We rent packing and labelling modules to contract packers, a few weeks at a time. Each module has belts or feed rollers that start and stop at every pack. The modules travel by van, are hosed near, set at odd angles and plugged in by people who have never seen them, and belts get overtightened. We need a servo gearmotor, supplied with its cables, that bolts to our present machine plates and runs from our present drives. The axes stand close side by side, with frames behind them.

| Need | Target or limit |
|---|---|
| Quantity; price with cables | 1,500 a year; under €900 |
| Continuous output | 3 N m at 1,000 rpm |
| Starting torque | 9 N m |
| Motor turns per output turn | 5, as set in our drives |
| Side load at mid-key | 780 N at 100 rpm |
| Lost motion at the shaft | 15 arcmin at most |
| Supply | 160 V DC bus; at most 410 W at continuous output |
| Machine face | 60 mm square; pilot 50 h7; four M5 on a 70 mm circle, fitted from the motor side |
| Shaft | 16 h6, ending 25 mm from the face; key 5 x 5 x 16, centred 14 mm from the face |
| Length behind the face | 200 mm at most |
| Width; height over connectors | 66 mm; 130 mm at most |
| Mass without cables, plugs fitted | 3.2 kg at most |
| Surroundings | IP65; air to 40 °C; any attitude; on an aluminium plate 250 mm square |
| Cables | at least 0.5 m; detachable at the motor; drive ends 15-way D and 10-way 3.5 mm terminal block |
| Depot care | shaft seal renewed with the gears shut |

The designer's answer:

**What the rented axis must survive**

The overtightened belt governs the shaft, the start governs the gears, and continuous running governs the winding. At 1,000 rpm, 3 N m is 314 W. The 200 mm length governs the layout.

**Getting 9 N m into 200 mm**

1. **One gear stage in the motor's own body.** A 45 mm stator stack gives 1.95 N m at peak. Direct drive at 9 N m would need 45 × 9 / 1.95 = 208 mm of stack, longer than the whole space. A separate motor and reducer would add a coupling of about 25 mm to a 180 mm body, 205 mm in all. I therefore cut the sun gear on the rotor shaft and need no coupling.

2. **Planetary, 18, 27 and 72 teeth.** The ratio is 1 + 72/18 = 5. Three planets space evenly because (18 + 72)/3 is whole; four would not. At module 0.6 the planets orbit at 13.5 mm. At 9 N m each pin carries 9 / (3 × 0.0135) = 222 N, so each tooth contact carries about 111 N over a 13 mm face. Flank pressure at the sun is 190 × 2.5 × √(111 / (13 × 10.8) × 2.5 / 1.5) = 545 MPa, against roughly 1,000 MPa for hardened steel. Teeth are straight, so the ring can be broached with a plain straight pull, which serves the price. They will be noisier than helical ones.

3. **Lost motion.** Each wheel is thinned by 0.015 mm, and the needles have 0.01 mm of play. At the output that is (0.03 + 0.01) / 13.5 = 0.003 rad, or 10 arcmin.

**The overtightened belt**

4. **Bearings on both sides of the planets.** A 6004 sits in the flange and a 6806 in the main housing, centres 35.5 mm apart. With 780 N acting 29 mm ahead of the first, they carry 780 × 64.5 / 35.5 = 1,420 N and 640 N. Two 6004s side by side in front would be only 12 mm apart and load the first with 2,670 N, for less than a sixth of the life. With a catalogue rating near 9.4 kN, the chosen front bearing lasts (9.4 / 1.42)³ = 290 million turns, or 48,000 h at 100 rpm.

5. **Carrier and output shaft in one piece of stainless 420.** Bending at the front bearing is 780 × 29 / 785 mm³ = 29 MPa. The posts between the planet windows each take a third of the rear reaction: 212 N × 7.1 mm / 39 mm³, about 40 MPa. The 16 mm end sees 780 × 10.5 / 402 mm³ = 20 MPa at its shoulder. Even trebled for notches and press fits, the worst is 120 MPa, against roughly 400 MPa in fatigue for hardened 420.

6. **Ring gear clamped between flange and housing.** It takes 9 × 72/90 = 7.2 N m. Four M3 screws at about 2 kN each hold 4 × 2,000 × 0.12 × 0.029 = 28 N m by friction; a dowel clocks the joint.

**A winding for the 160 V drive**

7. **Nine slots, six poles.** The stack is 52 mm across with a 28 mm bore, in 0.5 mm sheet, skewed 20° against cogging. Each tooth carries 52 turns of 0.5 mm wire. Cold, the motor gives 0.305 N m per ampere, so at 5,000 rpm it generates 0.305 / 3 × 524 = 53 V a phase, or 130 V peak between lines. At 2.55 A the cold 1.7 Ω a phase brings it to 141 V. Whether the other 19 V covers the inductance has to be worked out.

8. **Torque and power.** Hot, 2.55 A gives 0.69 N m. Less 0.045 N m of drag and 5% in the teeth, the output is 0.645 × 5 × 0.95 = 3.06 N m. Peak is (1.95 − 0.045) × 4.75 = 9.0 N m. Input is 320 W at the shaft, 48 W in copper, 24 W drag and 17 W in the teeth: 409 W.

9. **Stator shrunk and bonded in.** Interference is 0.09 mm. An 80 K rise opens the aluminium by about 0.05 mm, so heat-curing epoxy backs up the fit.

10. **Rotor located at the rear.** A clamped pair of 7900 angular contact bearings holds it endwise and keeps the encoder's gap. The front bearing slides in the carrier against a wave spring.

**Plugs with no room behind or beside**

11. **Two M23 elbows on top, pointing forward.** A mated straight plug with its cable seal is 67 mm long; on the rear cover it would make 247 mm. The elbows stand 28 mm apart, and their 27.5 mm nuts stay inside the 60 mm body width. They also let each cable come off at the motor, as the brief asks. With 8 and 17 ways, the plugs cannot be swapped.

12. **Internal leads plug together.** The stator ends in two keyed sockets that reach through the bearing wall. Receptacle leads drop into bays and are connected from the open rear end. No lead crosses a joint that moves in service. Serrated washers carry earth across the joints from rear housing to flange. They or thread-locking compound hold the screws in the van; a shaking test is still to come.

13. **Bought modular encoder.** It has 2,000 lines and commutation tracks, and needs no bearings of its own. Its turned plate keeps it within 0.04 mm of the axis: 0.03 from the rim and 0.01 from the pilot.

**Water out, grease in**

14. The output shaft's 20 × 30 × 5 lip seal can be changed from the front. A light seal on the rotor keeps grease from the winding. O-rings close four body joints and both receptacles.

**How the pieces are made**

- **Main and rear housings, aluminium 6063:** cut from two extrusions and bored from the ends. In steel, their roughly 300 cm³ would weigh 1.5 kg more and break the mass limit. A die-casting tool at €40,000 would add €27 a unit in the first year, and the seats would still need boring.
- **Flange, cover and encoder plate, aluminium 6061:** turned from bar, so their fits are round diameters.
- **Ring gear, 42CrMo4:** turned and broached; the bore ahead of the teeth is wider than their roots.
- **Carrier and rotor shafts, stainless 420:** turned, hardened and ground. The rotor has a neck for the hob to run out.
- **Planets, 16MnCr5; pins, 100Cr6:** hardened and ground, as the needles run directly on them.
- **Laminations and thrust washers:** stamped; 135,000 sheets a year carry a progressive die.
- **End caps, PPS-GF40; terminal ring, PBT-GF30 V0:** moulded in two-plate tools, with 1° draft.
- **Bearing retainer, free-cutting steel:** turned. **Magnet sleeve, stainless 304:** cut from thin tube.
- **Bought:** bearings, seals, magnets, encoder, connectors, cables, fasteners and warning labels.

**Order of assembly**

1. Stack, insulate, wind, connect, test and varnish the stator. Shrink it into the main housing and cure it.
2. Bond the magnets and sleeve to the rotor, and balance it. Clamp its rear bearings in the rear housing and fit the rotor.
3. Guide the rotor into the stator on a mandrel, and screw the housings together.
4. Fit the inner seal and the sun's bearing from the open front.
5. Load planets and pins into the carrier, fit its bearings, and slide it over the sun.
6. Add ring gear and flange, then the output seal. Leak-test and close the lubricant plug.
7. Fit receptacles, earth lug and internal plugs, then plate and encoder. Set the commutation and close the cover. Stick on the burn warnings.

For depot work, the cover gives access to the encoder and leads. The output seal comes out with the gears shut.

**Check against the brief**

| Target | Verdict |
|---|---|
| 1,500 a year | Processes chosen for it; cycle times and capacity have to be worked out |
| €900 | Not costed, which must be done before release; extrusions, straight teeth and the modular encoder serve it |
| 3 N m at 1,000 rpm | 3.06 N m calculated; heating to be tested with the guard on |
| 9 N m | 9.0 N m calculated; to be tested, and not promised at full speed |
| Five motor turns | Met; the buyer has yet to confirm that the present drives give 7.3 A and read this encoder |
| 780 N | Met, by stress and bearing life |
| 15 arcmin | 10 calculated; to be tested with real run-out |
| 160 V, 410 W | 409 W calculated; to be tested |
| Machine face and shaft | Met: pilot 50 h7, 70 mm circle, shaft 16 h6 to 25 mm, key at 14 mm; corner scoops give the M5 bolts key room |
| Length, width, height | Met without the guard and brake: 180, 60 and 118 mm; the guard has 3 mm a side, and its fit is to be checked |
| 3.2 kg | Estimated 2.55 kg, which leaves 0.65 kg for brake and guard; to be weighed with both |
| IP65, any attitude | IP65 to be tested. The gears are grease-packed for any attitude, but without a brake the need is missed on a slope |
| 40 °C air on the plate | To be tested |
| Cables | Met: both about 0.6 m, with the stated drive ends |
| Seal renewal | Met |

Three weak spots remain, and two of them can hurt someone. There is no brake, so the axis does not hold a load with the power off. A sloping belt could then run back on a hand, so every module that can be set on a slope needs a brake that holds without power before it is released. That need is missed. The belt's pull on the steepest slope has to be worked out, and then a brake that holds a fifth of its torque at the rotor, within the 20 mm of length that is left. The body may reach about 100 °C on the stated plate, so each of its four long faces carries a burn warning. In free air its roughly 0.055 m² sheds about 0.055 × 11 × 60 = 36 W, against 89 W lost at the full rating. There the drive must be set to about 0.9 A continuous: 24 W drag, 6 W in copper and 5 W in the teeth, for about 0.9 N m at 1,000 rpm. That is only 1 W inside an estimate, so the setting has to be proved by test. Strangers will touch it all the same, so before release it needs a guard, tested for its own heat and for the continuous rating, which may fall under it. That need is missed too. The guard's shape has to be worked out: it must cover the hot receptacles as well as the body, leave the M5 bolts and the plugs within reach between close neighbours, and still let the heat out. The model does not yet have either the brake or the guard. The encoder is on the rotor, so it does not see the gears' lost motion. If that measures over 15 arcmin, the teeth must be thinned less.

design.py (build123d, millimetres) builds the pieces and their assembly, and ends with product, the parts list, where each made piece names the folder of its shop programs. Its other words: bodies: what moves as one, the first standing still; joins: how the copies of a body hold; joints: a tree, each at 0 in the pose drawn; couples: gears, screws, belts and cables; cables: drawn only; order: each copy with the way it comes from, and how far; show: about six seconds of the product at work; stands: false if it is held, hung or bolted down; mounted: what a wall, door or bench holds; planet: wheels on a carrier; in_place: wound, tied or threaded where it sits; carries: the load of its use; yearly: how many are made in a year; spec: the ratings, loads, sizes and flows of such a product; drives: what moves each axis; tools: tool points with their payload; tolerances: datums, sizes and fits that matter, by piece. Part 1 of 3:

FILE: design.py
"""Integrated servo gearmotor, 60 mm frame: brushless motor, 5:1 planetary stage and encoder in one body.

Pieces on the motor's axis are built along their own z, which runs rearward from the flange's mounting face;
their y points up. A turned outline is a list of corners (diameter, z) or (diameter, z, chamfer).
"""
import math

from build123d import *


# ---- Outside of the body
FRAME = 60
HALF = FRAME / 2
CORNER = 3.5                        # chamfer on the long edges
FLANGE_D, FLANGE_END = 80, 13       # circle over the flange's corners; its thickness
COLLAR_END = 18                     # the ring gear's collar lies between flange and housing
RELIEF_D, RELIEF_END, RELIEF_RUNOUT = 68, 64, 68
SCOOP_D, SCOOP_R, SCOOP_END = 16, 36, 55    # key room for the mounting bolts: ball, its distance from the axis, its last centre
GROOVES, GROOVE_W, GROOVE_DEPTH = (-14, -10, 10, 14), 1.5, 0.6
SEAM, REAR_END = 110, 177
PAD_TOP, PAD_FRONT, PAD_FILLET, PAD_CHAMFER = 45, 126, 3, 0.6
RAMP_CENTRE, RAMP_R, RAMP_ANGLE = 113.5, 54, 25     # the pad's rear is a cone about an upright axis
TAIL_START, TAIL_ANGLE = 171, 31    # the rear corners are turned off
TAIL_CHAMFER_END = 171              # the top edges' chamfer runs out into the ramp
COVER_D, COVER_END = 59.5, 180
FILL_X, FILL_Z, FILL_SINK_D, FILL_SINK = -15.5, 6.5, 9.5, 6

# ---- Mounting face of a 60 mm servo frame: pilot 50 h7, four bolts M5 on a 70 mm circle
PILOT_D, PILOT_H = 50, 2.5
BOLT_CIRCLE, BOLT_HOLE = 70, 5.5
SHAFT_D, SHAFT_L = 16, 25
SHOULDER_D, SHOULDER_AT = 18.6, -PILOT_H - 1            # the flat that a hub stops on, clear of the pilot
KEY_W, KEY_L, KEYWAY_DEPTH, KEY_AT = 5, 16, 3, -14      # DIN 6885 A
KEYWAY_W, KEYWAY_L = KEY_W - 0.02, KEY_L + 0.2          # P9
SHAFT_TAP, SHAFT_TAP_DEPTH = 5, 12.5                    # for a pulley's end screw

# ---- Fits and small features
SLIP, PRESS, BOND = 0.03, 0.012, 0.1    # on the diameter: spigots, bearing rings (k5), glued seats
NOTCHED_SLIP = 2 * SLIP                 # on the diameter: the two spigots that are notched after turning, and spring a little
PIN_PRESS, RUBBER_PRESS = 0.02, 0.2     # on the diameter: planet pins (r6), rubber in its bore
SHRINK, FLOAT = 0.09, 0.02              # on the diameter: the stator, which is shrunk in and bonded; a ring that slides (G6)
EDGE, LEAD = 0.3, 0.6                   # edge break, lead-in
SEAL_LEAD, DRAFT = 25, 1                # degrees: the cone that opens a seal's lip; moulded walls
CORD, CORD_GROOVE_W, CORD_GROOVE = 1, 1.3, 0.75      # O-ring, its groove's width and depth
PITCH = {2: 0.4, 2.5: 0.45, 3: 0.5, 5: 0.8}
CLEAR = {2: 2.4, 2.5: 2.9, 3: 3.4}
HEAD = {2: 3.8, 2.5: 4.5, 3: 5.5, 5: 8.5}
SOCKET = {2: 1.5, 2.5: 2, 3: 2.5, 5: 4}
SINK_D = 6                              # counterbore for M3
DOWEL_D, DOWEL_L = 3, 20
DOWEL_M6, DOWEL_HOLE = 0.008, 3.1       # tight in the main housing; the other pieces centre on their spigots and are only clocked
LOCK_WASHER = (3.2, 5.5, 0.45)          # serrated: it locks an M3 screw and bites through the anodising
BASE_WASHER = (2.7, 4.8, 0.45)          # the same for M2.5

MODULE, PRESSURE_ANGLE = 0.6, 20
SUN_TEETH, PLANET_TEETH, PLANETS = 18, 27, 3
RING_TEETH = SUN_TEETH + 2 * PLANET_TEETH
RATIO = 1 + RING_TEETH / SUN_TEETH
ORBIT = MODULE * (SUN_TEETH + PLANET_TEETH) / 2
THINNING = 0.015                        # on each wheel: with the needles' play, 10 arcmin of backlash at the output
RING_TIP_D = MODULE * RING_TEETH - 1
TEETH_START, TEETH_END = 25, 41
PLANET_W, PLANET_BORE = 13, 10.03       # runs on a needle cage K6x10x13
PIN_D, PIN_L, PIN_START = 6, 21.5, 21.6
WASHER_D, WASHER_BORE, WASHER_T = 13, 6.1, 0.5

# ---- Bearings and seals: bore, outside, width, and where the front face lies
FRONT_BEARING, FRONT_BEARING_AT = (20, 42, 12), 9       # 6004
REAR_BEARING, REAR_BEARING_AT = (30, 42, 7), 47         # 6806
SUN_BEARING, SUN_BEARING_AT = (12, 21, 5), 48           # 6801
PAIR_BEARING, PAIR_AT = (10, 22, 6), 129                # two sealed 7900, back to back
OUTPUT_SEAL, OUTPUT_SEAL_AT = (20, 30, 5), -2           # pressed in, and changed, from outside
ROTOR_SEAL, ROTOR_SEAL_AT = (16, 24, 3), 55             # a light lip without a spring, for grease
OUTPUT_LAND_D, OUTPUT_LAND_END = OUTPUT_SEAL[0] - 0.06, 7       # the front bearing passes over the land without touching it
SUN_SHOULDER_D = 14
SHIM_T, SPRING_H = 0.5, 1.5             # three shims are chosen at assembly: the carrier's end play, the pair's nip, the encoder's gap
FRONT_BEARING_END = FRONT_BEARING_AT + FRONT_BEARING[2]
CHEEK_FRONT = FRONT_BEARING_END + SHIM_T        # a fourth lies between bearing and cheek, and traps the pins
CARRIER_END = REAR_BEARING_AT + REAR_BEARING[2]
PAIR_END = PAIR_AT + 2 * PAIR_BEARING[2]

# ---- Carrier
CARRIER_D, SUN_ROOM_D, SUN_ROOM_START = 41, 14, 23.5
WINDOW_START, END_PLAY = 25.5, 0.2
WINDOW_L = PLANET_W + 2 * WASHER_T + END_PLAY
WINDOW_W, WINDOW_R, WINDOW_FLOOR = 23, 3.2, 3
PLANET_AT = WINDOW_START + WASHER_T + END_PLAY / 2
PIN_END = PIN_START + PIN_L
PIN_POSITION = 0.02                                 # the zone that each bore is jig-ground to
PIN_DRILL = (5.85, PIN_END + 0.2 - CHEEK_FRONT)     # diameter and depth before grinding
KNOCK_OUT_D, KNOCK_OUT_R = 2, 12.75                 # a drift pushes each pin out from behind

# ---- Motor
STATOR_D, STATOR_BORE, STACK_START = 52, 28, 68
SHEET_T, SHEETS, SLOTS, POLES = 0.5, 90, 9, 6
STACK_L = SHEETS * SHEET_T
STACK_END = STACK_START + STACK_L
SKEW = 20                               # one cogging period over the stack
TOOTH_W, SLOT_MOUTH, SLOT_LIP, SLOT_BOTTOM, BOTTOM_ANGLE = 5, 2, 15.1, 23.2, 7
LINER_T, LINER_GAP, CUFF = 0.2, 0.06, 1.8       # the cuff stands out of the stack, and is the creepage path at its ends
WEDGE_W, WEDGE_T = 4.6, 0.4
LANE = SLOT_MOUTH                       # stays free between two coils for the winding needle
TURNS, WIRE_D = 52, 0.5                 # on each tooth; over the enamel they take 64% of the coil's section
CAP_D, CAP_H, CAP_WALL, CAP_PLAY = 49.4, 7, 1.2, 0.15       # end caps, and their play round the liners
CAP_BORE, CAP_FENCE_D, CAP_FENCE_H, RIDGE_R = 28.2, 31.6, 5.5, 1
RING_SKIRT, RING_FLOOR, RING_WALL, RING_BORE = 3, 8.3, 1.2, 35.6     # terminal ring, from the stack's rear face
RIB_W, RIB_FOOT, CLOCK_W, CLOCK_R = 2, 5, 3, 27.4       # its ribs stand in the cap's notches, its key in the housing's
HUB_D, HUB_COLLAR_D, SLEEVE_D, SLEEVE_T, MAGNET_ARC = 20, 23, 27, 0.3, 54
MAGNET_D = SLEEVE_D - 2 * SLEEVE_T - 0.3    # the glue takes up the scatter of tube and magnets
SUN_END, NECK_D = 40, 9.2               # the hob runs out in the neck
NUT_D, NUT_T, NUT_PITCH = 18, 7.6, 0.75     # GUK
STUB_D, STUB_PLAY, STUB_START, STUB_END, STUB_TAP = 8, 0.01, 150, 170.5, (3, 7.5)

# ---- Rooms in the housings
FLANGE_SPIGOT_D, RING_D, SPIGOT_D, SPIGOT_L = 47, 52, 56, 8
WALL_END, WINDING_ROOM_D = 59, 50.6     # it clears the stub of the end cap's gate
STATOR_SEAT_END, STATOR_ENTRY_D = SEAM - 3, STATOR_D + 0.2      # the wider entry guides the stack, and keeps the shrink off the spigot
REAR_WALL_START, REAR_WALL_END = PAIR_AT - 2, PAIR_END + 2
WIRING_ROOM_D, ENCODER_ROOM_D, PLATE_AT, PLATE_T = 36, 46, 161, 2
BAY_R, BAY_W, BAY_FLOOR, BAYS = 18.7, 8, 138, ((-48, 55), (125, 190))       # two bays widen the wiring room under the receptacles
RETAINER_D, RETAINER_FLATS, RETAINER_T, PAIR_LIP_D = 36, 28, 3, 19.5
ENCODER_D, ENCODER_H, ENCODER_HUB_D, HUB_WALL = 35, 11, 13, 2
ENCODER_PILOT_D, ENCODER_PILOT_L, ENCODER_TRIM = 20, 1.5, 10    # the case turns this many degrees each way in its slots
HUB_HEX, HUB_HEX_H = 11, 3
PLATE_BOSS_D, PLATE_BOSS_T, GUARD_D, PLATE_NOTCH_W, PLATE_NOTCH_R = 33, 2.5, 23, 8, 21
ENCODER_AT = PLATE_AT + PLATE_T
COVER_SPIGOT_L, COVER_FLOOR = 3.5, 178
PASSAGE_D, PASSAGE_FLOOR = 12, 14
FLANGE_SCREW_SEAT, TIE_SCREW_SEAT = 4.5, 137

# ---- Connectors: M23 x 1
ELBOW_AT, ELBOW_PITCH, ELBOW_RISE = 144.5, 28, 29
BASE_W, BASE_T, BASE_H, BASE_HOLES = 26, 3.5, 12, 19.8
ELBOW_D, ELBOW_FRONT, ELBOW_REAR = 26, -22, 14.5
ELBOW_PILOT_D, ELBOW_PILOT_L = 17, 2
M23, NOSE_START, NOSE_END, INSERT_D = 23, -24, -36, 17
COUPLING_D, COUPLING_L, COUPLING_RIBS = 27.5, 21, 24
POWER_PLUG, FEEDBACK_PLUG = (27.5, -85), (26.5, -77)    # shell: diameter, and where it ends
BOOT_D, BOOT_OUT, BOOT_IN = 19, 6, 8
INSERT_REAR, SOCKETS_REAR = -13, -40
POWER_D, FEEDBACK_D = 11, 8
PLUG_FLAT, PLUG_FLAT_ANGLE, PLUG_FLAT_START = 0.5, 25, 13       # spanner flats on the shells

# ---- The stator's two connectors stand on the terminal ring, and reach through the bearing wall into the bays
CONTACT_PITCH, HEADER_T, HEADER_R, HEADER_SEAT, HEADER_PLAY = 3, 5, 18.5, 3.5, 0.5
HEADERS = [(HEADER_R, 3), (-HEADER_R, 2)]       # x and ways: the phases, the thermistor
HEADER_AT = STACK_END + RING_FLOOR + RING_WALL
MATING_L, GRIP_L = 7, 8


def polar(radius, angle):
    return radius * math.cos(math.radians(angle)), radius * math.sin(math.radians(angle))


def ring_of(radius, count, start=0):
    return [polar(radius, start + 360 / count * k) for k in range(count)]


def turn(point, angle):
    c, s = polar(1, angle)
    return point[0] * c - point[1] * s, point[0] * s + point[1] * c


# ---- Hole patterns across the axis
BOLTS = ring_of(BOLT_CIRCLE / 2, 4, 45)
FLANGE_SCREWS, FRONT_DOWEL = ring_of(29, 4, 61), polar(29, 29)
TIE_SCREWS, REAR_DOWEL = ring_of(34, 4, 45), (17, -26)
PINS = ring_of(ORBIT, PLANETS)
KNOCK_OUTS = ring_of(KNOCK_OUT_R, PLANETS)
RETAINER_SCREWS = ring_of(14.5, 4, 45)
ENCODER_SCREW_R, ENCODER_SCREW_ANGLE = 14, 40
PLATE_SCREWS, ENCODER_SCREWS = ring_of(20.5, 2, 90), ring_of(ENCODER_SCREW_R, 2, ENCODER_SCREW_ANGLE)
COVER_SCREWS = ring_of(26, 4, 45)
SIGNAL_WAY, EARTH_ANGLE = 130, -32      # where the encoder's leads and the earth screw lie
EARTH_SCREW = polar(BAY_R, EARTH_ANGLE)
# On the pad: (x, z)
ELBOWS = [(side * ELBOW_PITCH / 2, ELBOW_AT) for side in (1, -1)]
BASE_CORNERS = [(a * BASE_HOLES / 2, b * BASE_HOLES / 2) for a in (1, -1) for b in (1, -1)]
BASE_SCREWS = [(x + a, z + b) for x, z in ELBOWS for a, b in BASE_CORNERS]
# Tapped holes: thread, depth
HOUSING_TAP, TIE_TAP, RETAINER_TAP = (3, 8), (3, 9), (3, 6)
EARTH_TAP, ENCODER_TAP = (3, BAY_FLOOR - REAR_WALL_START), (2, PLATE_T + PLATE_BOSS_T)     # through
PLATE_TAP, COVER_TAP, BASE_TAP, FILL_TAP = (2.5, 4.8), (2.5, 6), (2.5, 6), (5, 6.2)
DOWEL_DEPTH = 5                         # in the main housing
REAR_DOWEL_DEPTH = DOWEL_L - DOWEL_DEPTH + 0.5
CLOCK_DEPTH = SEAM + SPIGOT_L - STACK_END - RING_SKIRT + 0.2
FILL_DRILL, FILL_WAY_D, FILL_WAY_END = (4.2, 7.4), 2.4, 7       # both keep clear of the front bearing's seat


def lip_lead(start_d, land_d, z):
    """The corners of the cone that opens a seal's lip on to its land."""
    return [(start_d, z), (land_d, z + (land_d - start_d) / 2 / math.tan(math.radians(SEAL_LEAD)))]


# ---- Turned outlines, each from front to rear
TAIL_SLOPE = math.tan(math.radians(TAIL_ANGLE))
TAIL_END_D = FLANGE_D - 2 * (REAR_END - TAIL_START) / TAIL_SLOPE
SHIM_AT, RETAINER_END = FRONT_BEARING_AT - SHIM_T, PAIR_AT - SHIM_T
OUTPUT_SEAL_END = OUTPUT_SEAL_AT + OUTPUT_SEAL[2]
ROTOR_SEAL_END = ROTOR_SEAL_AT + ROTOR_SEAL[2]
SPRING_AT = SUN_BEARING_AT - SPRING_H

FLANGE_OUT = [(PILOT_D, -PILOT_H, EDGE), (PILOT_D, 0), (FLANGE_D, 0, EDGE), (FLANGE_D, FLANGE_END, EDGE),
              (FLANGE_SPIGOT_D - SLIP, FLANGE_END), (FLANGE_SPIGOT_D - SLIP, FRONT_BEARING_END, LEAD)]
FLANGE_IN = [(OUTPUT_SEAL[1], -PILOT_H, LEAD), (OUTPUT_SEAL[1], OUTPUT_SEAL_END), (26, OUTPUT_SEAL_END), (26, OUTPUT_SEAL_END + 1.5),
             (38, OUTPUT_SEAL_END + 1.5), (38, SHIM_AT), (FRONT_BEARING[1], SHIM_AT), (FRONT_BEARING[1], FRONT_BEARING_END, LEAD)]
RING_OUT = [(RELIEF_D, FLANGE_END), (RELIEF_D, COLLAR_END), (RING_D - SLIP, COLLAR_END), (RING_D - SLIP, TEETH_END, LEAD)]
RING_IN = [(FLANGE_SPIGOT_D, FLANGE_END, LEAD), (FLANGE_SPIGOT_D, TEETH_START), (RING_TIP_D, TEETH_START, LEAD), (RING_TIP_D, TEETH_END, EDGE)]
HOUSING_RELIEF = [(RELIEF_D, COLLAR_END), (RELIEF_D, RELIEF_END), (FLANGE_D, RELIEF_RUNOUT)]
HOUSING_SPIGOT = [(SPIGOT_D - NOTCHED_SLIP, SEAM), (SPIGOT_D - NOTCHED_SLIP, SEAM + SPIGOT_L, LEAD)]
HOUSING_GEAR_ROOM = [(RING_D, COLLAR_END, LEAD), (RING_D, TEETH_END + 1), (REAR_BEARING[1], TEETH_END + 1, LEAD), (REAR_BEARING[1], CARRIER_END),
                     (39, CARRIER_END), (39, ROTOR_SEAL_AT), (ROTOR_SEAL[1], ROTOR_SEAL_AT, LEAD), (ROTOR_SEAL[1], ROTOR_SEAL_END),
                     (21.5, ROTOR_SEAL_END), (21.5, WALL_END)]
HOUSING_MOTOR_ROOM = [(WINDING_ROOM_D, WALL_END), (WINDING_ROOM_D, STACK_START), (STATOR_D, STACK_START), (STATOR_D, STATOR_SEAT_END - EDGE),
                      (STATOR_ENTRY_D, STATOR_SEAT_END), (STATOR_ENTRY_D, SEAM + SPIGOT_L, LEAD)]
REAR_FRONT_ROOM = [(SPIGOT_D, SEAM, LEAD), (SPIGOT_D, REAR_WALL_START),
                   (PAIR_BEARING[1], REAR_WALL_START, LEAD), (PAIR_BEARING[1], PAIR_END), (PAIR_LIP_D, PAIR_END), (PAIR_LIP_D, REAR_WALL_END)]
REAR_BACK_ROOM = [(WIRING_ROOM_D, REAR_WALL_END), (WIRING_ROOM_D, PLATE_AT, EDGE), (ENCODER_ROOM_D, PLATE_AT), (ENCODER_ROOM_D, REAR_END, LEAD)]
REAR_TAIL = [(112, TAIL_START - (112 - FLANGE_D) / 2 * TAIL_SLOPE), (TAIL_END_D, REAR_END)]
COVER_OUT = [(ENCODER_ROOM_D - SLIP, REAR_END - COVER_SPIGOT_L, 0.4), (ENCODER_ROOM_D - SLIP, REAR_END), (COVER_D, REAR_END), (COVER_D, COVER_END, 0.4)]
COVER_IN = [(41, REAR_END - COVER_SPIGOT_L, EDGE), (41, COVER_FLOOR)]
CARRIER_FRONT = [(SHAFT_D, -SHAFT_L, 0.8), (SHAFT_D, SHOULDER_AT), *lip_lead(SHOULDER_D, OUTPUT_LAND_D, SHOULDER_AT), (OUTPUT_LAND_D, OUTPUT_LAND_END),
                 (FRONT_BEARING[0] + PRESS, OUTPUT_LAND_END + EDGE), (FRONT_BEARING[0] + PRESS, CHEEK_FRONT), (CARRIER_D, CHEEK_FRONT, LEAD)]
CARRIER_BACK = [(CARRIER_D, REAR_BEARING_AT - 0.5, LEAD), (33, REAR_BEARING_AT - 0.5), (33, REAR_BEARING_AT),
                (REAR_BEARING[0] + PRESS, REAR_BEARING_AT), (REAR_BEARING[0] + PRESS, CARRIER_END, LEAD)]
CARRIER_IN = [(SUN_ROOM_D, SUN_ROOM_START), (SUN_ROOM_D, SPRING_AT, EDGE), (SUN_BEARING[1] + FLOAT, SPRING_AT), (SUN_BEARING[1] + FLOAT, CARRIER_END, LEAD)]
SUN_TIP_D, PLANET_TIP_D = MODULE * (SUN_TEETH + 2) - 0.1, MODULE * (PLANET_TEETH + 2)       # the sun is topped, so that its bearing passes over it
SUN_JOURNAL_D, SUN_BEARING_END, HUB_START = SUN_BEARING[0] + PRESS / 2, SUN_BEARING_AT + SUN_BEARING[2], WALL_END + 3
ROTOR_FRONT = [(SUN_TIP_D, TEETH_START, LEAD), (SUN_TIP_D, SUN_END), (NECK_D, SUN_END), (NECK_D, SUN_BEARING_AT),
               (SUN_JOURNAL_D, SUN_BEARING_AT, LEAD), (SUN_JOURNAL_D, SUN_BEARING_END), *lip_lead(SUN_SHOULDER_D, ROTOR_SEAL[0], SUN_BEARING_END),
               (ROTOR_SEAL[0], HUB_START), (HUB_D, HUB_START, LEAD), (HUB_D, STACK_END), (HUB_COLLAR_D, STACK_END, EDGE)]
ROTOR_BACK = [(HUB_COLLAR_D, STACK_END + 3, LEAD), (13, STACK_END + 3), (13, PAIR_AT), (PAIR_BEARING[0], PAIR_AT), (PAIR_BEARING[0], STUB_START, LEAD),
              (STUB_D - STUB_PLAY, STUB_START), (STUB_D - STUB_PLAY, STUB_END, LEAD)]
PLANET_OUT = [(PLANET_TIP_D, 0, EDGE), (PLANET_TIP_D, PLANET_W, EDGE)]
PLANET_IN = [(PLANET_BORE, 0, EDGE), (PLANET_BORE, PLANET_W, EDGE)]
PIN_OUT = [(PIN_D + PIN_PRESS, 0, 0.4), (PIN_D + PIN_PRESS, PIN_L, 0.4)]
RETAINER_OUT = [(RETAINER_D, REAR_WALL_START - RETAINER_T, EDGE), (RETAINER_D, REAR_WALL_START, EDGE), (PAIR_BEARING[1] - 0.1, REAR_WALL_START), (PAIR_BEARING[1] - 0.1, RETAINER_END, EDGE)]
RETAINER_IN = [(19, REAR_WALL_START - RETAINER_T, EDGE), (19, RETAINER_END)]
GUARD_START = REAR_WALL_END + 0.5
PLATE_OUT = [(GUARD_D, GUARD_START, EDGE), (GUARD_D, PLATE_AT - PLATE_BOSS_T), (PLATE_BOSS_D, PLATE_AT - PLATE_BOSS_T, EDGE), (PLATE_BOSS_D, PLATE_AT),
             (ENCODER_ROOM_D - NOTCHED_SLIP, PLATE_AT, 0.5), (ENCODER_ROOM_D - NOTCHED_SLIP, ENCODER_AT)]
PLATE_IN = [(ENCODER_PILOT_D, GUARD_START, EDGE), (ENCODER_PILOT_D, ENCODER_AT, EDGE)]

# ---- Grooves: root diameter, front edge, width
FLANGE_GROOVE = (FLANGE_SPIGOT_D - 2 * CORD_GROOVE, FLANGE_END + 3, CORD_GROOVE_W)
RING_GROOVE = (RING_D - 2 * CORD_GROOVE, COLLAR_END + 2.5, CORD_GROOVE_W)
HOUSING_GROOVE = (SPIGOT_D - 2 * CORD_GROOVE, SEAM + 3, CORD_GROOVE_W)
COVER_GROOVE = (ENCODER_ROOM_D - 2 * CORD_GROOVE, REAR_END - 2.2, CORD_GROOVE_W)
STATOR_RELIEF = (STATOR_D + 0.6, STACK_START, 0.9)
UNDERCUT, UNDERCUT_W = 0.2, 0.9         # takes the tool's radius out of a bearing seat's corner, so that ring or shim lies on the shoulder
FRONT_SEAT_RELIEF = (FRONT_BEARING[1] + UNDERCUT, SHIM_AT, UNDERCUT_W)
REAR_SEAT_RELIEF = (REAR_BEARING[1] + UNDERCUT, CARRIER_END - UNDERCUT_W, UNDERCUT_W)
PAIR_SEAT_RELIEF = (PAIR_BEARING[1] + UNDERCUT, PAIR_END - UNDERCUT_W, UNDERCUT_W)
THREAD_RELIEF = (8.8, PAIR_END - 1.5, 1.5)


# ---- Sketches and tools that several pieces use
def bevelled(corners):
    """The points of a closed outline whose corners (a, b, chamfer) are cut off."""
    points = []
    for k, (a, b, *chamfer) in enumerate(corners):
        if not chamfer:
            points.append((a, b))
            continue
        for other in corners[k - 1], corners[(k + 1) % len(corners)]:
            share = chamfer[0] / math.dist((a, b), other[:2])
            points.append((a + (other[0] - a) * share, b + (other[1] - b) * share))
    return points


def half_section(outside, inside=None):
    """The face to revolve about z between an outside and an inside outline; solid if there is no inside."""
    inside = inside or [(0, outside[0][1]), (0, outside[-1][1])]
    with BuildSketch(Plane.XZ) as section:
        with BuildLine():
            Polyline(bevelled([(d / 2, *rest) for d, *rest in outside + inside[::-1]]), close=True)
        make_face()
    return section.sketch


def room_section(inside):
    """The face to revolve for a bored room, with the lead-ins at its mouths."""
    first, last = inside[0], inside[-1]
    front = [(first[0] + 2 * first[2], first[1]), (first[0], first[1] + first[2])] if len(first) > 2 else [first]
    back = [(last[0], last[1] - last[2]), (last[0] + 2 * last[2], last[1])] if len(last) > 2 else [last]
    return half_section(front + inside[1:-1] + back)


def groove_section(groove, open_to=FLANGE_D):
    root, start, width = groove
    small, large = sorted((root, open_to))
    return half_section([(large, start), (large, start + width)], [(small, start), (small, start + width)])


def drill_point(d, angle=118):
    return d / 2 / math.tan(math.radians(angle / 2))


def tap_drill(thread, depth):
    """Diameter and depth of the hole under a blind thread."""
    return thread - PITCH[thread], depth + 3 * PITCH[thread]


def drilling(*steps, point=118, chamfer=EDGE):
    """What drills take away below z = 0: steps (diameter, depth), a chamfer at the mouth and the drill's point."""
    first = steps[0][0]
    outline = [(first + 2 * chamfer, 0), (first, -chamfer)] if chamfer else [(first, 0)]
    for (d, depth), following in zip(steps, [*steps[1:], None]):
        outline += [(d, -depth)] + ([(following[0], -depth)] if following else [])
    with BuildPart() as tool:
        revolve(half_section(outline, [(0, 0), (0, -depth - drill_point(d, point))]), Axis.Z)
    return tool.part


def tapping(thread, depth):
    return drilling((thread, depth), tap_drill(thread, depth), chamfer=0.2)


def reaming(d, depth):
    return drilling((d, depth), (d - 0.2, depth + 1))


def from_front(z, spots):
    return [Pos(x, y, z) * Rot(180, 0, 0) for x, y in spots]


def from_rear(z, spots):
    return [Pos(x, y, z) for x, y in spots]


def from_top(y, spots):
    return [Pos(x, y, z) * Rot(-90, 0, 0) for x, z in spots]


def profile_outline(top=None):
    """The extruded section: grooves on every side and chamfered corners. With a top, that side is raised and plain."""
    points = []
    for side in range(4):
        edge = [(HALF, CORNER - HALF)]
        for at in GROOVES:
            edge += [(HALF, at - GROOVE_W / 2), (HALF - GROOVE_DEPTH, at - GROOVE_W / 3), (HALF - GROOVE_DEPTH, at + GROOVE_W / 3), (HALF, at + GROOVE_W / 2)]
        edge += [(HALF, HALF - CORNER)]
        points += [(HALF, top), (-HALF, top)] if top and side == 1 else [turn(p, 90 * side) for p in edge]
    return points


def header_width(ways):
    return CONTACT_PITCH * (ways - 1) + HEADER_T


def header_outline(ways, grown=0, at=(0, 0, 0)):
    """Round one of the stator's connectors, and so much outside it."""
    with BuildSketch(Plane.XY.shift_origin((*at[:2], 0)).offset(at[2])) as outline:
        SlotOverall(header_width(ways) + 2 * grown, HEADER_T + 2 * grown, rotation=90)
    return outline.sketch


def flank(teeth, thickening, radii):
    """Points on the involute flank of a tooth that stands on +x."""
    pitch_r = MODULE * teeth / 2
    base_r = pitch_r * math.cos(math.radians(PRESSURE_ANGLE))

    def involute(r):
        angle = math.acos(min(1, base_r / r))
        return math.tan(angle) - angle

    half = (math.pi * MODULE / 2 + thickening) / (2 * pitch_r) + involute(pitch_r)
    return [polar(r, math.degrees(half - involute(r))) for r in radii]


def tooth_flank(teeth, thickening, root_r, tip_r):
    """From root to tip; under the base circle the flank is radial."""
    start = max(root_r, MODULE * teeth / 2 * math.cos(math.radians(PRESSURE_ANGLE)))
    return flank(teeth, thickening, [root_r] * (start > root_r) + [start + (tip_r - start) * k / 4 for k in range(5)])


def gear_section(teeth, side, z):
    """All teeth of a wheel, from the points of one flank."""
    with BuildSketch(Plane.XY.offset(z)) as section:
        with BuildLine():
            for k in range(teeth):
                angle = 360 / teeth * k
                rise, fall = [turn((x, -y), angle) for x, y in side], [turn(p, angle) for p in side]
                for points in rise, fall:
                    Spline(points[-5:])
                    if len(points) > 5:
                        Line(points[:2])
                Line(rise[-1], fall[-1])
                Line(fall[0], turn(rise[0], 360 / teeth))
        make_face()
    return section.sketch


def hobbed_section(teeth, z):
    pitch_r = MODULE * teeth / 2
    return gear_section(teeth, tooth_flank(teeth, -THINNING, pitch_r - 1.25 * MODULE, pitch_r + 1.1 * MODULE), z)


RING_GAP = tooth_flank(RING_TEETH, THINNING, RING_TIP_D / 2 - 0.1, MODULE * (RING_TEETH / 2 + 1.25))


# ---- Housings
def make_front_flange():
    with BuildPart() as flange:
        revolve(half_section(FLANGE_OUT, FLANGE_IN), Axis.Z)
        revolve(groove_section(FLANGE_GROOVE), Axis.Z, mode=Mode.SUBTRACT)
        revolve(groove_section(FRONT_SEAT_RELIEF, FRONT_BEARING[0]), Axis.Z, mode=Mode.SUBTRACT)
        Box(FRAME, FRAME, 2 * FRAME, mode=Mode.INTERSECT)
        with Locations(from_front(0, BOLTS)):
            add(drilling((BOLT_HOLE, FLANGE_END)), mode=Mode.SUBTRACT)
        with Locations(from_front(0, FLANGE_SCREWS)):
            add(drilling((SINK_D, FLANGE_SCREW_SEAT), (CLEAR[3], FLANGE_END), chamfer=0), mode=Mode.SUBTRACT)
        with Locations(from_front(0, [FRONT_DOWEL])):
            add(drilling((DOWEL_HOLE, FLANGE_END)), mode=Mode.SUBTRACT)
        # The lubricant port opens into the room between seal and bearing
        with Locations(from_top(HALF, [(FILL_X, FILL_Z)])):
            add(drilling((FILL_SINK_D, FILL_SINK), (FILL_WAY_D, HALF - FILL_WAY_END), chamfer=0), mode=Mode.SUBTRACT)
        with Locations(from_top(HALF - FILL_SINK, [(FILL_X, FILL_Z)])):
            add(drilling(FILL_TAP, FILL_DRILL, chamfer=0.2), mode=Mode.SUBTRACT)
    return flange.part


def make_ring_gear():
    with BuildPart() as ring:
        revolve(half_section(RING_OUT, RING_IN), Axis.Z)
        revolve(groove_section(RING_GROOVE), Axis.Z, mode=Mode.SUBTRACT)
        with BuildSketch(Plane.XY.offset(FLANGE_END)):
            Rectangle(FRAME, FRAME)
            with PolarLocations(SCOOP_R, 4, 45):
                Circle(SCOOP_D / 2, mode=Mode.SUBTRACT)
            with Locations(FLANGE_SCREWS):
                Circle(CLEAR[3] / 2, mode=Mode.SUBTRACT)
        extrude(amount=TEETH_END - FLANGE_END, mode=Mode.INTERSECT)
        with Locations(from_front(FLANGE_END, [FRONT_DOWEL])):
            add(drilling((DOWEL_HOLE, COLLAR_END - FLANGE_END)), mode=Mode.SUBTRACT)
        extrude(gear_section(RING_TEETH, RING_GAP, FLANGE_END), TEETH_END, dir=(0, 0, 1), mode=Mode.SUBTRACT)
    return ring.part


def make_main_housing():
    with BuildPart() as housing:
        with BuildSketch(Plane.XY.offset(COLLAR_END)):
            Polygon(*profile_outline(), align=None)
        extrude(amount=SEAM + SPIGOT_L - COLLAR_END)
        beyond = FLANGE_D + 6
        revolve(half_section(HOUSING_RELIEF[:2] + [(beyond, RELIEF_RUNOUT + 2), (beyond, SEAM)] + HOUSING_SPIGOT), Axis.Z, mode=Mode.INTERSECT)
        revolve(groove_section(HOUSING_GROOVE), Axis.Z, mode=Mode.SUBTRACT)
        revolve(room_section(HOUSING_GEAR_ROOM + HOUSING_MOTOR_ROOM), Axis.Z, mode=Mode.SUBTRACT)
        revolve(groove_section(STATOR_RELIEF, WINDING_ROOM_D), Axis.Z, mode=Mode.SUBTRACT)
        revolve(groove_section(REAR_SEAT_RELIEF, REAR_BEARING[0]), Axis.Z, mode=Mode.SUBTRACT)
        with Locations(from_front(SCOOP_END, ring_of(SCOOP_R, 4, 45))):
            Cylinder(SCOOP_D / 2, SCOOP_END, align=(Align.CENTER, Align.CENTER, Align.MIN), mode=Mode.SUBTRACT)
            Sphere(SCOOP_D / 2, mode=Mode.SUBTRACT)
        with Locations(from_front(COLLAR_END, FLANGE_SCREWS)):
            add(tapping(*HOUSING_TAP), mode=Mode.SUBTRACT)
        with Locations(from_rear(SEAM, TIE_SCREWS)):
            add(tapping(*TIE_TAP), mode=Mode.SUBTRACT)
        with Locations(from_front(COLLAR_END, [FRONT_DOWEL]) + from_rear(SEAM, [REAR_DOWEL])):
            add(reaming(DOWEL_D, DOWEL_DEPTH), mode=Mode.SUBTRACT)
        with Locations((0, SPIGOT_D / 2, SEAM + SPIGOT_L)):     # this notch clocks the stator
            Box(CLOCK_W, SPIGOT_L, 2 * CLOCK_DEPTH, mode=Mode.SUBTRACT)
    return housing.part


RAMP_FOOT_R = RAMP_R + (PAD_TOP - HALF) * math.tan(math.radians(RAMP_ANGLE))


def make_ramp_cut():
    """What lies behind the pad, above the body's top face."""
    with BuildPart() as cut:
        with BuildSketch(Plane.XY.offset(RAMP_CENTRE)) as section:
            Polygon((RAMP_R, PAD_TOP), (RAMP_FOOT_R, HALF), (FLANGE_D, HALF), (FLANGE_D, PAD_TOP), align=None)
            fillet(section.vertices().group_by(Axis.Y)[0].sort_by(Axis.X)[0], PAD_FILLET)
        revolve(axis=Axis((0, 0, RAMP_CENTRE), (0, -1, 0)), revolution_arc=180)
    return cut.part


def make_tail_chamfer_cut():
    """What a 90 degree cutter takes off a top edge behind the ramp; z points out of the side face, x rearward."""
    with BuildPart() as cut:
        revolve(half_section([(2 * CORNER + 4, 1)], [(0, 1), (0, -CORNER - 1)]), Axis.Z)
        with BuildSketch(Plane.YZ):
            Polygon((0, -CORNER - 1), (CORNER + 2, 1), (-CORNER - 2, 1), align=None)
        extrude(amount=REAR_END - TAIL_CHAMFER_END)
    return cut.part


def make_rear_housing():
    with BuildPart() as housing:
        with BuildSketch(Plane.XY.offset(SEAM)):
            Polygon(*profile_outline(PAD_TOP), align=None)
        extrude(amount=REAR_END - SEAM)
        # The step in front of the pad; the body's chamfer climbs its sides
        with BuildSketch(Plane.ZY) as step:
            with Locations((PAD_FRONT, HALF)):
                Rectangle(PAD_FRONT - SEAM + 1, PAD_TOP - HALF + 1, align=(Align.MAX, Align.MIN))
            fillet(step.vertices().group_by(Axis.Y)[0].sort_by(Axis.X)[-1], PAD_FILLET)
        extrude(amount=FRAME, both=True, mode=Mode.SUBTRACT)
        chamfer([e for e in housing.edges() if abs(e.center().X) > HALF - 0.01 and HALF - 0.01 < e.center().Y < PAD_TOP - 1
                 and SEAM + 1 < e.center().Z < PAD_FRONT + 1], CORNER)
        chamfer(housing.edges().filter_by(Axis.Z).group_by(Axis.Y)[-1], PAD_CHAMFER)
        revolve(half_section([(REAR_TAIL[0][0], SEAM)] + REAR_TAIL), Axis.Z, mode=Mode.INTERSECT)
        add(make_ramp_cut(), mode=Mode.SUBTRACT)
        with Locations([Plane((side * HALF, HALF + 1, TAIL_CHAMFER_END), (0, 0, 1), (side, 0, 0)) for side in (1, -1)]):
            add(make_tail_chamfer_cut(), mode=Mode.SUBTRACT)
        revolve(room_section(REAR_FRONT_ROOM + REAR_BACK_ROOM), Axis.Z, mode=Mode.SUBTRACT)
        revolve(groove_section(PAIR_SEAT_RELIEF, PAIR_BEARING[0]), Axis.Z, mode=Mode.SUBTRACT)
        with Locations(from_rear(REAR_END, TIE_SCREWS)):
            add(drilling((SINK_D, REAR_END - TIE_SCREW_SEAT), (CLEAR[3], REAR_END - SEAM), chamfer=0), mode=Mode.SUBTRACT)
        with Locations(from_front(SEAM, [REAR_DOWEL])):
            add(drilling((DOWEL_HOLE, REAR_DOWEL_DEPTH)), mode=Mode.SUBTRACT)
        for places, thread in ((from_front(REAR_WALL_START, RETAINER_SCREWS), RETAINER_TAP), (from_rear(PLATE_AT, PLATE_SCREWS), PLATE_TAP),
                               (from_rear(REAR_END, COVER_SCREWS), COVER_TAP), (from_top(PAD_TOP, BASE_SCREWS), BASE_TAP)):
            with Locations(places):
                add(tapping(*thread), mode=Mode.SUBTRACT)
        # Each receptacle's leads and plugs drop straight into a bay; the stator's connectors come through its floor
        with Locations(from_top(PAD_TOP, ELBOWS)):
            add(drilling((ELBOW_PILOT_D, ELBOW_PILOT_L + 0.5), (PASSAGE_D, PAD_TOP - PASSAGE_FLOOR)), mode=Mode.SUBTRACT)
        with BuildSketch(Plane.XY.offset(BAY_FLOOR)):
            for start, end in BAYS:
                SlotArc(CenterArc((0, 0), BAY_R, start, end - start, mode=Mode.PRIVATE), BAY_W)
        extrude(amount=PLATE_AT - BAY_FLOOR, dir=(0, 0, 1), mode=Mode.SUBTRACT)
        for x, ways in HEADERS:
            extrude(header_outline(ways, HEADER_PLAY, (x, 0, REAR_WALL_START)), BAY_FLOOR - REAR_WALL_START, mode=Mode.SUBTRACT)
            extrude(header_outline(ways, HEADER_PLAY + LEAD, (x, 0, REAR_WALL_START)), LEAD, taper=45, mode=Mode.SUBTRACT)
        with Locations(from_front(REAR_WALL_START, [EARTH_SCREW])):
            add(drilling(EARTH_TAP, chamfer=0.2), mode=Mode.SUBTRACT)
    return housing.part


COUNTERSINK_D = 5.7     # ISO 10642 M2.5


def make_rear_cover():
    with BuildPart() as cover:
        revolve(half_section(COVER_OUT), Axis.Z)
        revolve(room_section(COVER_IN), Axis.Z, mode=Mode.SUBTRACT)
        revolve(groove_section(COVER_GROOVE), Axis.Z, mode=Mode.SUBTRACT)
        with Locations(from_rear(COVER_END, COVER_SCREWS)):
            CounterSinkHole(CLEAR[2.5] / 2, COUNTERSINK_D / 2, COVER_END - REAR_END, 90)
    return cover.part


# ---- Gear stage
def make_carrier_shaft():
    with BuildPart() as carrier:
        revolve(half_section(CARRIER_FRONT + CARRIER_BACK), Axis.Z)
        revolve(room_section(CARRIER_IN), Axis.Z, mode=Mode.SUBTRACT)
        for k in range(PLANETS):
            with BuildSketch(Plane.YZ.rotated((0, 0, 360 / PLANETS * k)).offset(WINDOW_FLOOR)):
                with Locations((0, WINDOW_START + WINDOW_L / 2)):
                    RectangleRounded(WINDOW_W, WINDOW_L, WINDOW_R)
            extrude(amount=CARRIER_D / 2, mode=Mode.SUBTRACT)
        with Locations(from_front(CHEEK_FRONT, PINS)):
            add(drilling((PIN_D, PIN_END - CHEEK_FRONT), PIN_DRILL, point=140), mode=Mode.SUBTRACT)
        with Locations(from_rear(CARRIER_END, KNOCK_OUTS)):
            add(drilling((KNOCK_OUT_D, CARRIER_END - PIN_END), chamfer=0), mode=Mode.SUBTRACT)
        with BuildSketch(Plane.YZ.offset(SHAFT_D / 2 - KEYWAY_DEPTH)):
            with Locations((0, KEY_AT)):
                SlotOverall(KEYWAY_L, KEYWAY_W, rotation=90)
        extrude(amount=KEY_W, mode=Mode.SUBTRACT)
        with Locations(from_front(-SHAFT_L, [(0, 0)])):
            add(tapping(SHAFT_TAP, SHAFT_TAP_DEPTH), mode=Mode.SUBTRACT)
    return carrier.part


def make_planet():
    with BuildPart() as planet:
        revolve(half_section(PLANET_OUT, PLANET_IN), Axis.Z)
        extrude(hobbed_section(PLANET_TEETH, 0), PLANET_W, dir=(0, 0, 1), mode=Mode.INTERSECT)
    return planet.part


def make_planet_pin():
    with BuildPart() as pin:
        revolve(half_section(PIN_OUT), Axis.Z)
    return pin.part


def make_washer(bore, outside, thickness):
    with BuildPart() as washer:
        with BuildSketch():
            Circle(outside / 2)
            Circle(bore / 2, mode=Mode.SUBTRACT)
        extrude(amount=thickness)
    return washer.part


def make_thrust_washer():
    return make_washer(WASHER_BORE, WASHER_D, WASHER_T)


# ---- Motor
def make_rotor_shaft():
    with BuildPart() as shaft:
        revolve(half_section(ROTOR_FRONT + ROTOR_BACK), Axis.Z)
        revolve(groove_section(THREAD_RELIEF), Axis.Z, mode=Mode.SUBTRACT)
        with BuildSketch(Plane.XY.offset(TEETH_START)):
            Circle(SUN_TIP_D)
            add(hobbed_section(SUN_TEETH, 0), mode=Mode.SUBTRACT)
        extrude(amount=SUN_END - TEETH_START, mode=Mode.SUBTRACT)
        with Locations(from_rear(STUB_END, [(0, 0)])):
            add(tapping(*STUB_TAP), mode=Mode.SUBTRACT)
    return shaft.part


def make_magnet_sleeve():
    return make_washer(SLEEVE_D - 2 * SLEEVE_T, SLEEVE_D, STACK_L)


def make_magnet():
    outside, inside = MAGNET_D, HUB_D + BOND
    with BuildPart() as magnet:
        revolve(half_section([(outside, 0, EDGE), (outside, STACK_L, EDGE)], [(inside, 0, EDGE), (inside, STACK_L, EDGE)]), Axis.Z, MAGNET_ARC)
    return magnet.part


HALF_SLOT = 180 / SLOTS
SLOT_CORNER_R, VARNISH = 0.3, 0.02
SLOT_SLOPE, BOTTOM_SLOPE, DRAFT_SLOPE = (math.tan(math.radians(angle)) for angle in (HALF_SLOT, BOTTOM_ANGLE, DRAFT))
SLOT_COS = math.cos(math.radians(HALF_SLOT))


def slot_wall(inset):
    """One side of the slot on +x, moved into the slot by inset: the mouth's edge, the tooth's neck and root, the slot's middle."""
    lip, bottom, side = SLOT_LIP + inset, SLOT_BOTTOM - inset, (TOOTH_W / 2 + inset) / SLOT_COS
    root = (bottom * SLOT_SLOPE - side) / (1 + SLOT_SLOPE * BOTTOM_SLOPE)
    return [(lip, SLOT_MOUTH / 2), (lip, lip * SLOT_SLOPE - side), (bottom - root * BOTTOM_SLOPE, root), (bottom, 0)]


def mirrored(side):
    return side + [(x, -y, *rest) for x, y, *rest in side[-2::-1]]


def slot_outline(grown=0):
    mouth = SLOT_MOUTH / 2 + grown
    return mirrored([(STATOR_BORE / 2 - 1, mouth), (SLOT_LIP - grown, mouth)] + slot_wall(-grown)[1:])[::-1]


def make_lamination():
    with BuildSketch() as slot:
        Polygon(*slot_outline(), align=None)
        fillet(slot.vertices(), SLOT_CORNER_R)
    with BuildPart() as sheet:
        with BuildSketch():
            Circle((STATOR_D + SHRINK) / 2)
            Circle(STATOR_BORE / 2, mode=Mode.SUBTRACT)
            with PolarLocations(0, SLOTS, HALF_SLOT):
                add(slot.sketch, mode=Mode.SUBTRACT)
        extrude(amount=SHEET_T)
    return sheet.part


def twist(z):
    return SKEW * z / STACK_L


def level(points, z, angle=0):
    return Face(Wire.make_polygon([(*turn(p, angle), z) for p in points]))


def skewed(points):
    """Sections of something that lies in a slot, at the front cuff, the middle and the rear cuff."""
    return [level(points, z, twist(z)) for z in (-CUFF, STACK_L / 2, STACK_L + CUFF)]


def make_slot_liner():
    """It lines the whole slot, and returns under both tooth tips as far as the mouth."""
    back, face = ([(*p, fold) if k in (1, 2) else p for k, p in enumerate(slot_wall(inset))] for inset, fold in ((LINER_GAP, 0.35), (LINER_GAP + LINER_T, 0.2)))
    with BuildPart() as liner:
        loft(skewed(bevelled(mirrored(back) + mirrored(face)[::-1])))
    return liner.part


COIL_INSET = LINER_GAP + LINER_T + VARNISH
WEDGE_IN = SLOT_LIP + COIL_INSET
COIL_IN = WEDGE_IN + WEDGE_T + 0.15
BEND_AT = TOOTH_W / 2 - RIDGE_R         # the wire bends about this line, over the cap's ridge


def make_slot_wedge():
    """Folded to a T: the head laps the liner's returns and shuts the mouth, the leg parts the two phases."""
    head, end = WEDGE_IN + WEDGE_T, SLOT_BOTTOM - COIL_INSET - 0.1
    side = [(WEDGE_IN, WEDGE_W / 2), (head, WEDGE_W / 2), (head, WEDGE_T / 2), (end, WEDGE_T / 2)]
    with BuildPart() as wedge:
        loft(skewed(side + [(x, -y) for x, y in side[::-1]]))
    return wedge.part


def coil_width(radius):
    """From the tooth's middle to the coil's outside."""
    return radius * SLOT_SLOPE - LANE / 2 / SLOT_COS


def coil_crest(radius):
    """How far a coil's end stands out of the stack."""
    return CUFF + coil_width(radius) - BEND_AT


def coil_section():
    *_, root, (bottom, _) = slot_wall(COIL_INSET)
    root, lane = (turn((x, -y), HALF_SLOT) for x, y in (root, (bottom - LANE / 2 * BOTTOM_SLOPE, LANE / 2)))
    return bevelled([(COIL_IN, root[1]), (*root, 0.25), (*lane, 0.3), (COIL_IN, coil_width(COIL_IN), 0.3)])


def make_coil():
    """Round the tooth on +x: two skewed sides, and two ends that bend over the caps' ridges."""
    with BuildPart() as end:
        bend = revolve(level(coil_section(), 0), Axis((0, BEND_AT, 0), (1, 0, 0)), 90)
        extrude(bend.faces().filter_by(Plane.XZ).sort_by(Axis.Y)[0], BEND_AT, dir=(0, -1, 0))
        mirror(about=Plane.XZ)
    with BuildPart() as coil:
        loft(skewed(coil_section()))
        with Locations(Pos(0, 0, STACK_L + CUFF) * Rot(0, 0, twist(STACK_L + CUFF)), Pos(0, 0, -CUFF) * Rot(0, 0, twist(-CUFF)) * Rot(180, 0, 0)):
            add(end.part)
        loft(skewed([(x, -y) for x, y in coil_section()]))
    return coil.part


def drafted(d, start, end):
    """A moulded diameter that is d at start, where it is at end: it narrows as z rises."""
    return d - 2 * (end - start) * DRAFT_SLOPE


CAP_INSIDE_D = CAP_D - 2 * CAP_WALL
RIBS = 3


def make_end_cap():
    """It covers the iron's end. The wire runs over a rounded ridge on each tooth, between a fence at the bore and the outer wall."""
    with BuildPart() as cap:
        revolve(half_section([(CAP_D, 0), (drafted(CAP_D, 0, CAP_H), CAP_H), (drafted(CAP_INSIDE_D, CAP_H, CUFF), CAP_H), (CAP_INSIDE_D, CUFF),
                              (CAP_FENCE_D, CUFF), (drafted(CAP_FENCE_D, CUFF, CAP_FENCE_H), CAP_FENCE_H)],
                             [(CAP_BORE, 0), (drafted(CAP_BORE, CAP_FENCE_H, 0), CAP_FENCE_H)]), Axis.Z)
        for k in range(SLOTS):
            with BuildSketch(Plane.YZ.rotated((0, 0, 2 * HALF_SLOT * k)).offset(SLOT_LIP)) as ridge:
                Rectangle(TOOTH_W - 4 * CAP_PLAY, CUFF + RIDGE_R + COIL_INSET - VARNISH, align=(Align.CENTER, Align.MIN))
                fillet(ridge.vertices().group_by(Axis.Y)[-1], RIDGE_R)
            extrude(amount=(CAP_D - CAP_WALL) / 2 - SLOT_LIP)
            loft([level(slot_outline(CAP_PLAY + z * DRAFT_SLOPE), z, HALF_SLOT * (2 * k + 1)) for z in (0, CAP_FENCE_H)], mode=Mode.SUBTRACT)
        with Locations((0, 0, CAP_H)), PolarLocations(CAP_D / 2, RIBS, HALF_SLOT):
            Box(4 * CAP_WALL, RIB_W, 2 * (CAP_H - RIB_FOOT), mode=Mode.SUBTRACT)
    return cap.part


RING_TOP = RING_FLOOR + RING_WALL
SKIRT_IN_D = drafted(CAP_D, 0, RING_SKIRT) + BOND
SKIRT_D = SKIRT_IN_D + 2 * RING_WALL

def make_ring_blank():
    """The terminal ring's outside: the drum, the key, and a collar for each connector."""
    with BuildPart() as blank:
        revolve(half_section([(SKIRT_D, RING_SKIRT), (drafted(SKIRT_D, RING_SKIRT, RING_TOP), RING_TOP)]), Axis.Z)
        with BuildSketch(Plane.XY.offset(RING_SKIRT)):
            with Locations((0, CLOCK_R)):
                Rectangle(CLOCK_W - 0.1, CLOCK_R - SKIRT_IN_D / 2, align=(Align.CENTER, Align.MAX))
        extrude(amount=CLOCK_DEPTH + 0.6)
        for x, ways in HEADERS:
            extrude(header_outline(ways, RING_WALL, (x, 0, RING_FLOOR)), RING_WALL + HEADER_SEAT, taper=DRAFT)
            extrude(header_outline(ways, -0.02, (x, 0, RING_TOP)), HEADER_SEAT, mode=Mode.SUBTRACT)
    return blank.part


def make_terminal_ring():
    """It covers the coils' ends and their links, and holds the two connectors where the bearing wall's windows meet them."""
    with BuildPart() as opening:
        Cylinder(RING_BORE / 2, RING_TOP, align=(Align.CENTER, Align.CENTER, Align.MIN))
        for x, ways in HEADERS:
            extrude(header_outline(ways, RING_WALL, (x, 0, RING_FLOOR)), RING_WALL, taper=DRAFT, mode=Mode.SUBTRACT)
    with BuildPart() as ring:
        add(make_ring_blank())
        revolve(half_section([(SKIRT_IN_D, RING_SKIRT), (drafted(SKIRT_IN_D, RING_SKIRT, RING_FLOOR), RING_FLOOR)]), Axis.Z, mode=Mode.SUBTRACT)
        add(opening.part, mode=Mode.SUBTRACT)
        for x, ways in HEADERS:
            extrude(header_outline(ways, -0.6, (x, 0, RING_FLOOR)), RING_WALL, mode=Mode.SUBTRACT)
        with BuildSketch(Plane.XY.offset(RING_FLOOR)):
            with PolarLocations(SKIRT_IN_D / 2 - 0.4, RIBS, HALF_SLOT):
                Rectangle(RIB_W, RIB_W)
        extrude(amount=RIB_FOOT - RING_FLOOR, taper=DRAFT)
    return ring.part


BEAD, BEAD_SLEEVE_T, BEAD_SLEEVE_L, BEAD_R = (1.8, 3, 1), 0.4, 8, 17.4


def make_thermistor():
    with BuildPart() as bead:
        with Locations((0, 0, BEAD_SLEEVE_T + BEAD[2] / 2)):
            Box(*(size - 2 * VARNISH for size in BEAD))
        fillet(bead.edges().filter_by(Axis.Y), 0.2)
    return bead.part


def make_thermistor_sleeve():
    """Shut at one end and pressed flat on a coil's crest; its mouth lies over 4 mm from the bead."""
    with BuildPart() as sleeve:
        for wall, mode in (BEAD_SLEEVE_T, Mode.ADD), (0, Mode.SUBTRACT):
            with BuildSketch(Plane.XZ.offset(BEAD[1] / 2 + wall)):
                with Locations((0, BEAD_SLEEVE_T + BEAD[2] / 2)):
                    RectangleRounded(BEAD[0] + 2 * wall, BEAD[2] + 2 * wall, 0.2 + wall)
            extrude(amount=-BEAD_SLEEVE_L, mode=mode)
    return sleeve.part


def mating_outline(ways, grown):
    """One end is cut off, as a key."""
    with BuildSketch() as outline:
        add(header_outline(ways, grown - 0.8))
        with Locations((0, header_width(ways) / 2 - 1.4 + grown)):
            Rectangle(HEADER_T, 2, align=(Align.CENTER, Align.MIN), mode=Mode.SUBTRACT)
    return outline.sketch


def make_lead_socket(ways):
    """Its mouth is on z = 0, and the stator's leads are crimped in its foot."""
    with BuildPart() as socket:
        extrude(header_outline(ways), HEADER_AT - BAY_FLOOR)
        chamfer(socket.edges().group_by(Axis.Z)[-1], 0.4)
        extrude(mating_outline(ways, 0), -MATING_L, mode=Mode.SUBTRACT)
        with BuildSketch(Plane.XY.offset(-MATING_L)):
            with GridLocations(0, CONTACT_PITCH, 1, ways):
                Circle(0.5)
        extrude(amount=MATING_L - 2)
    return socket.part


def make_lead_plug(ways):
    with BuildPart() as plug:
        extrude(mating_outline(ways, 0.02), 0.3 - MATING_L)
        chamfer(plug.edges().group_by(Axis.Z)[0], EDGE)
        extrude(header_outline(ways), GRIP_L)
        with BuildSketch():
            with GridLocations(0, CONTACT_PITCH, 1, ways):
                Circle(0.5)
        extrude(amount=-MATING_L, mode=Mode.SUBTRACT)
    return plug.part


def make_bearing_retainer():
    with BuildPart() as retainer:
        revolve(half_section(RETAINER_OUT, RETAINER_IN), Axis.Z)
        with Locations((0, 0, REAR_WALL_START)):        # the stator's connectors pass the flats
            Box(RETAINER_FLATS, FRAME, FRAME, mode=Mode.INTERSECT)
        with Locations(from_front(REAR_WALL_START - RETAINER_T, RETAINER_SCREWS)):
            add(drilling((CLEAR[3], RETAINER_T), chamfer=0), mode=Mode.SUBTRACT)
    return retainer.part


def make_encoder_plate():
    """Its rim centres in the housing, and its bore centres the encoder. The tube keeps the leads off the nut and the shaft."""
    with BuildPart() as plate:
        revolve(half_section(PLATE_OUT, PLATE_IN), Axis.Z)
        with BuildSketch(Plane.XY.offset(PLATE_AT)):
            with PolarLocations(PLATE_NOTCH_R + PLATE_NOTCH_W / 2, 1, SIGNAL_WAY):
                SlotCenterToCenter(PLATE_NOTCH_W, PLATE_NOTCH_W)
            with Locations(PLATE_SCREWS):
                Circle(CLEAR[2.5] / 2)
        extrude(amount=PLATE_T, mode=Mode.SUBTRACT)
        with Locations(from_rear(ENCODER_AT, ENCODER_SCREWS)):
            add(drilling(ENCODER_TAP, chamfer=0.2), mode=Mode.SUBTRACT)
    return plate.part


# ---- Bought: bearings, seals and encoder
def parting_d(size):
    """Where a bearing's inner ring ends."""
    return size[0] + 0.32 * (size[1] - size[0])


def make_ball_track(size, play=0):
    bore, outside, width = size
    with BuildPart() as track:
        with Locations((0, 0, width / 2)):
            Torus((bore + outside) / 4, (outside - bore) / 7 + play)
    return track.part


def make_inner_ring(size):
    bore, _, width = size
    with BuildPart() as ring:
        revolve(half_section([(parting_d(size), 0), (parting_d(size), width)], [(bore, 0, EDGE), (bore, width, EDGE)]), Axis.Z)
        add(make_ball_track(size, 0.1), mode=Mode.SUBTRACT)
    return ring.part


def make_outer_ring(size):      # with the balls and their cage as one ring
    _, outside, width = size
    with BuildPart() as ring:
        revolve(half_section([(outside, 0, EDGE), (outside, width, EDGE)], [(parting_d(size) + 0.6, 0), (parting_d(size) + 0.6, width)]), Axis.Z)
        add(make_ball_track(size))
    return ring.part


def make_needle_cage():
    length, needle = PLANET_W - 0.3, 2
    track = (PIN_D + PIN_PRESS + PLANET_BORE) / 2
    with BuildPart() as cage:
        revolve(half_section([(track + 1.2, 0), (track + 1.2, length)], [(track - 1.2, 0), (track - 1.2, length)]), Axis.Z)
        with BuildSketch(Plane.XY.offset(1.4)):
            with PolarLocations(track / 2, 8):
                Circle(needle / 2)
        extrude(amount=length - 2.8)
    return cage.part


CARRIER_SHIM, CHEEK_SHIM, PAIR_SHIM, HUB_SHIM = (30, 42), (20, 26), (16, 22), (3, 6)      # DIN 988


def make_shim(bore, outside):
    """In the middle of its tolerances, D12 and d12."""
    return make_washer(bore + 0.1, outside - 0.2, SHIM_T)


def make_lip_seal(size):
    """Its back is on z = 0; the lip presses on the shaft."""
    bore, outside, width = size
    heel, lip, tip, web = 0.3 * width, 0.7 * width, 0.9 * width, 0.25 * width
    with BuildPart() as seal:
        revolve(half_section([(outside + RUBBER_PRESS, 0, 0.1 * width), (outside + RUBBER_PRESS, width, 0.1 * width)],
                             [(bore + heel, 0), (bore + heel, heel), (bore - 0.3, lip), (bore + 0.2 * width, tip), (bore + lip, tip),
                              (bore + lip, web), (outside - 2 * web, web), (outside - 2 * web, width)]), Axis.Z)
    return seal.part


def make_wave_spring():
    """Three waves of 0.25 strip, squeezed to half their free height and drawn 0.1 into each seat."""
    strip, steps, rise = 0.25, 36, SPRING_H + 0.2 - 0.25
    inner, outer = SUN_BEARING[1] / 2 - 2.2, SUN_BEARING[1] / 2 - 0.4
    with BuildPart() as spring:
        for first in 0, steps // 2:
            sections = []
            for k in range(first, first + steps // 2 + 1):
                angle = 360 / steps * k
                z = rise * (1 - math.cos(math.radians(3 * angle))) / 2 - 0.1
                sections.append(Face(Wire.make_polygon([(*polar(r, angle), z + up) for r, up in ((inner, 0), (outer, 0), (outer, strip), (inner, strip))])))
            loft(sections)
    return spring.part
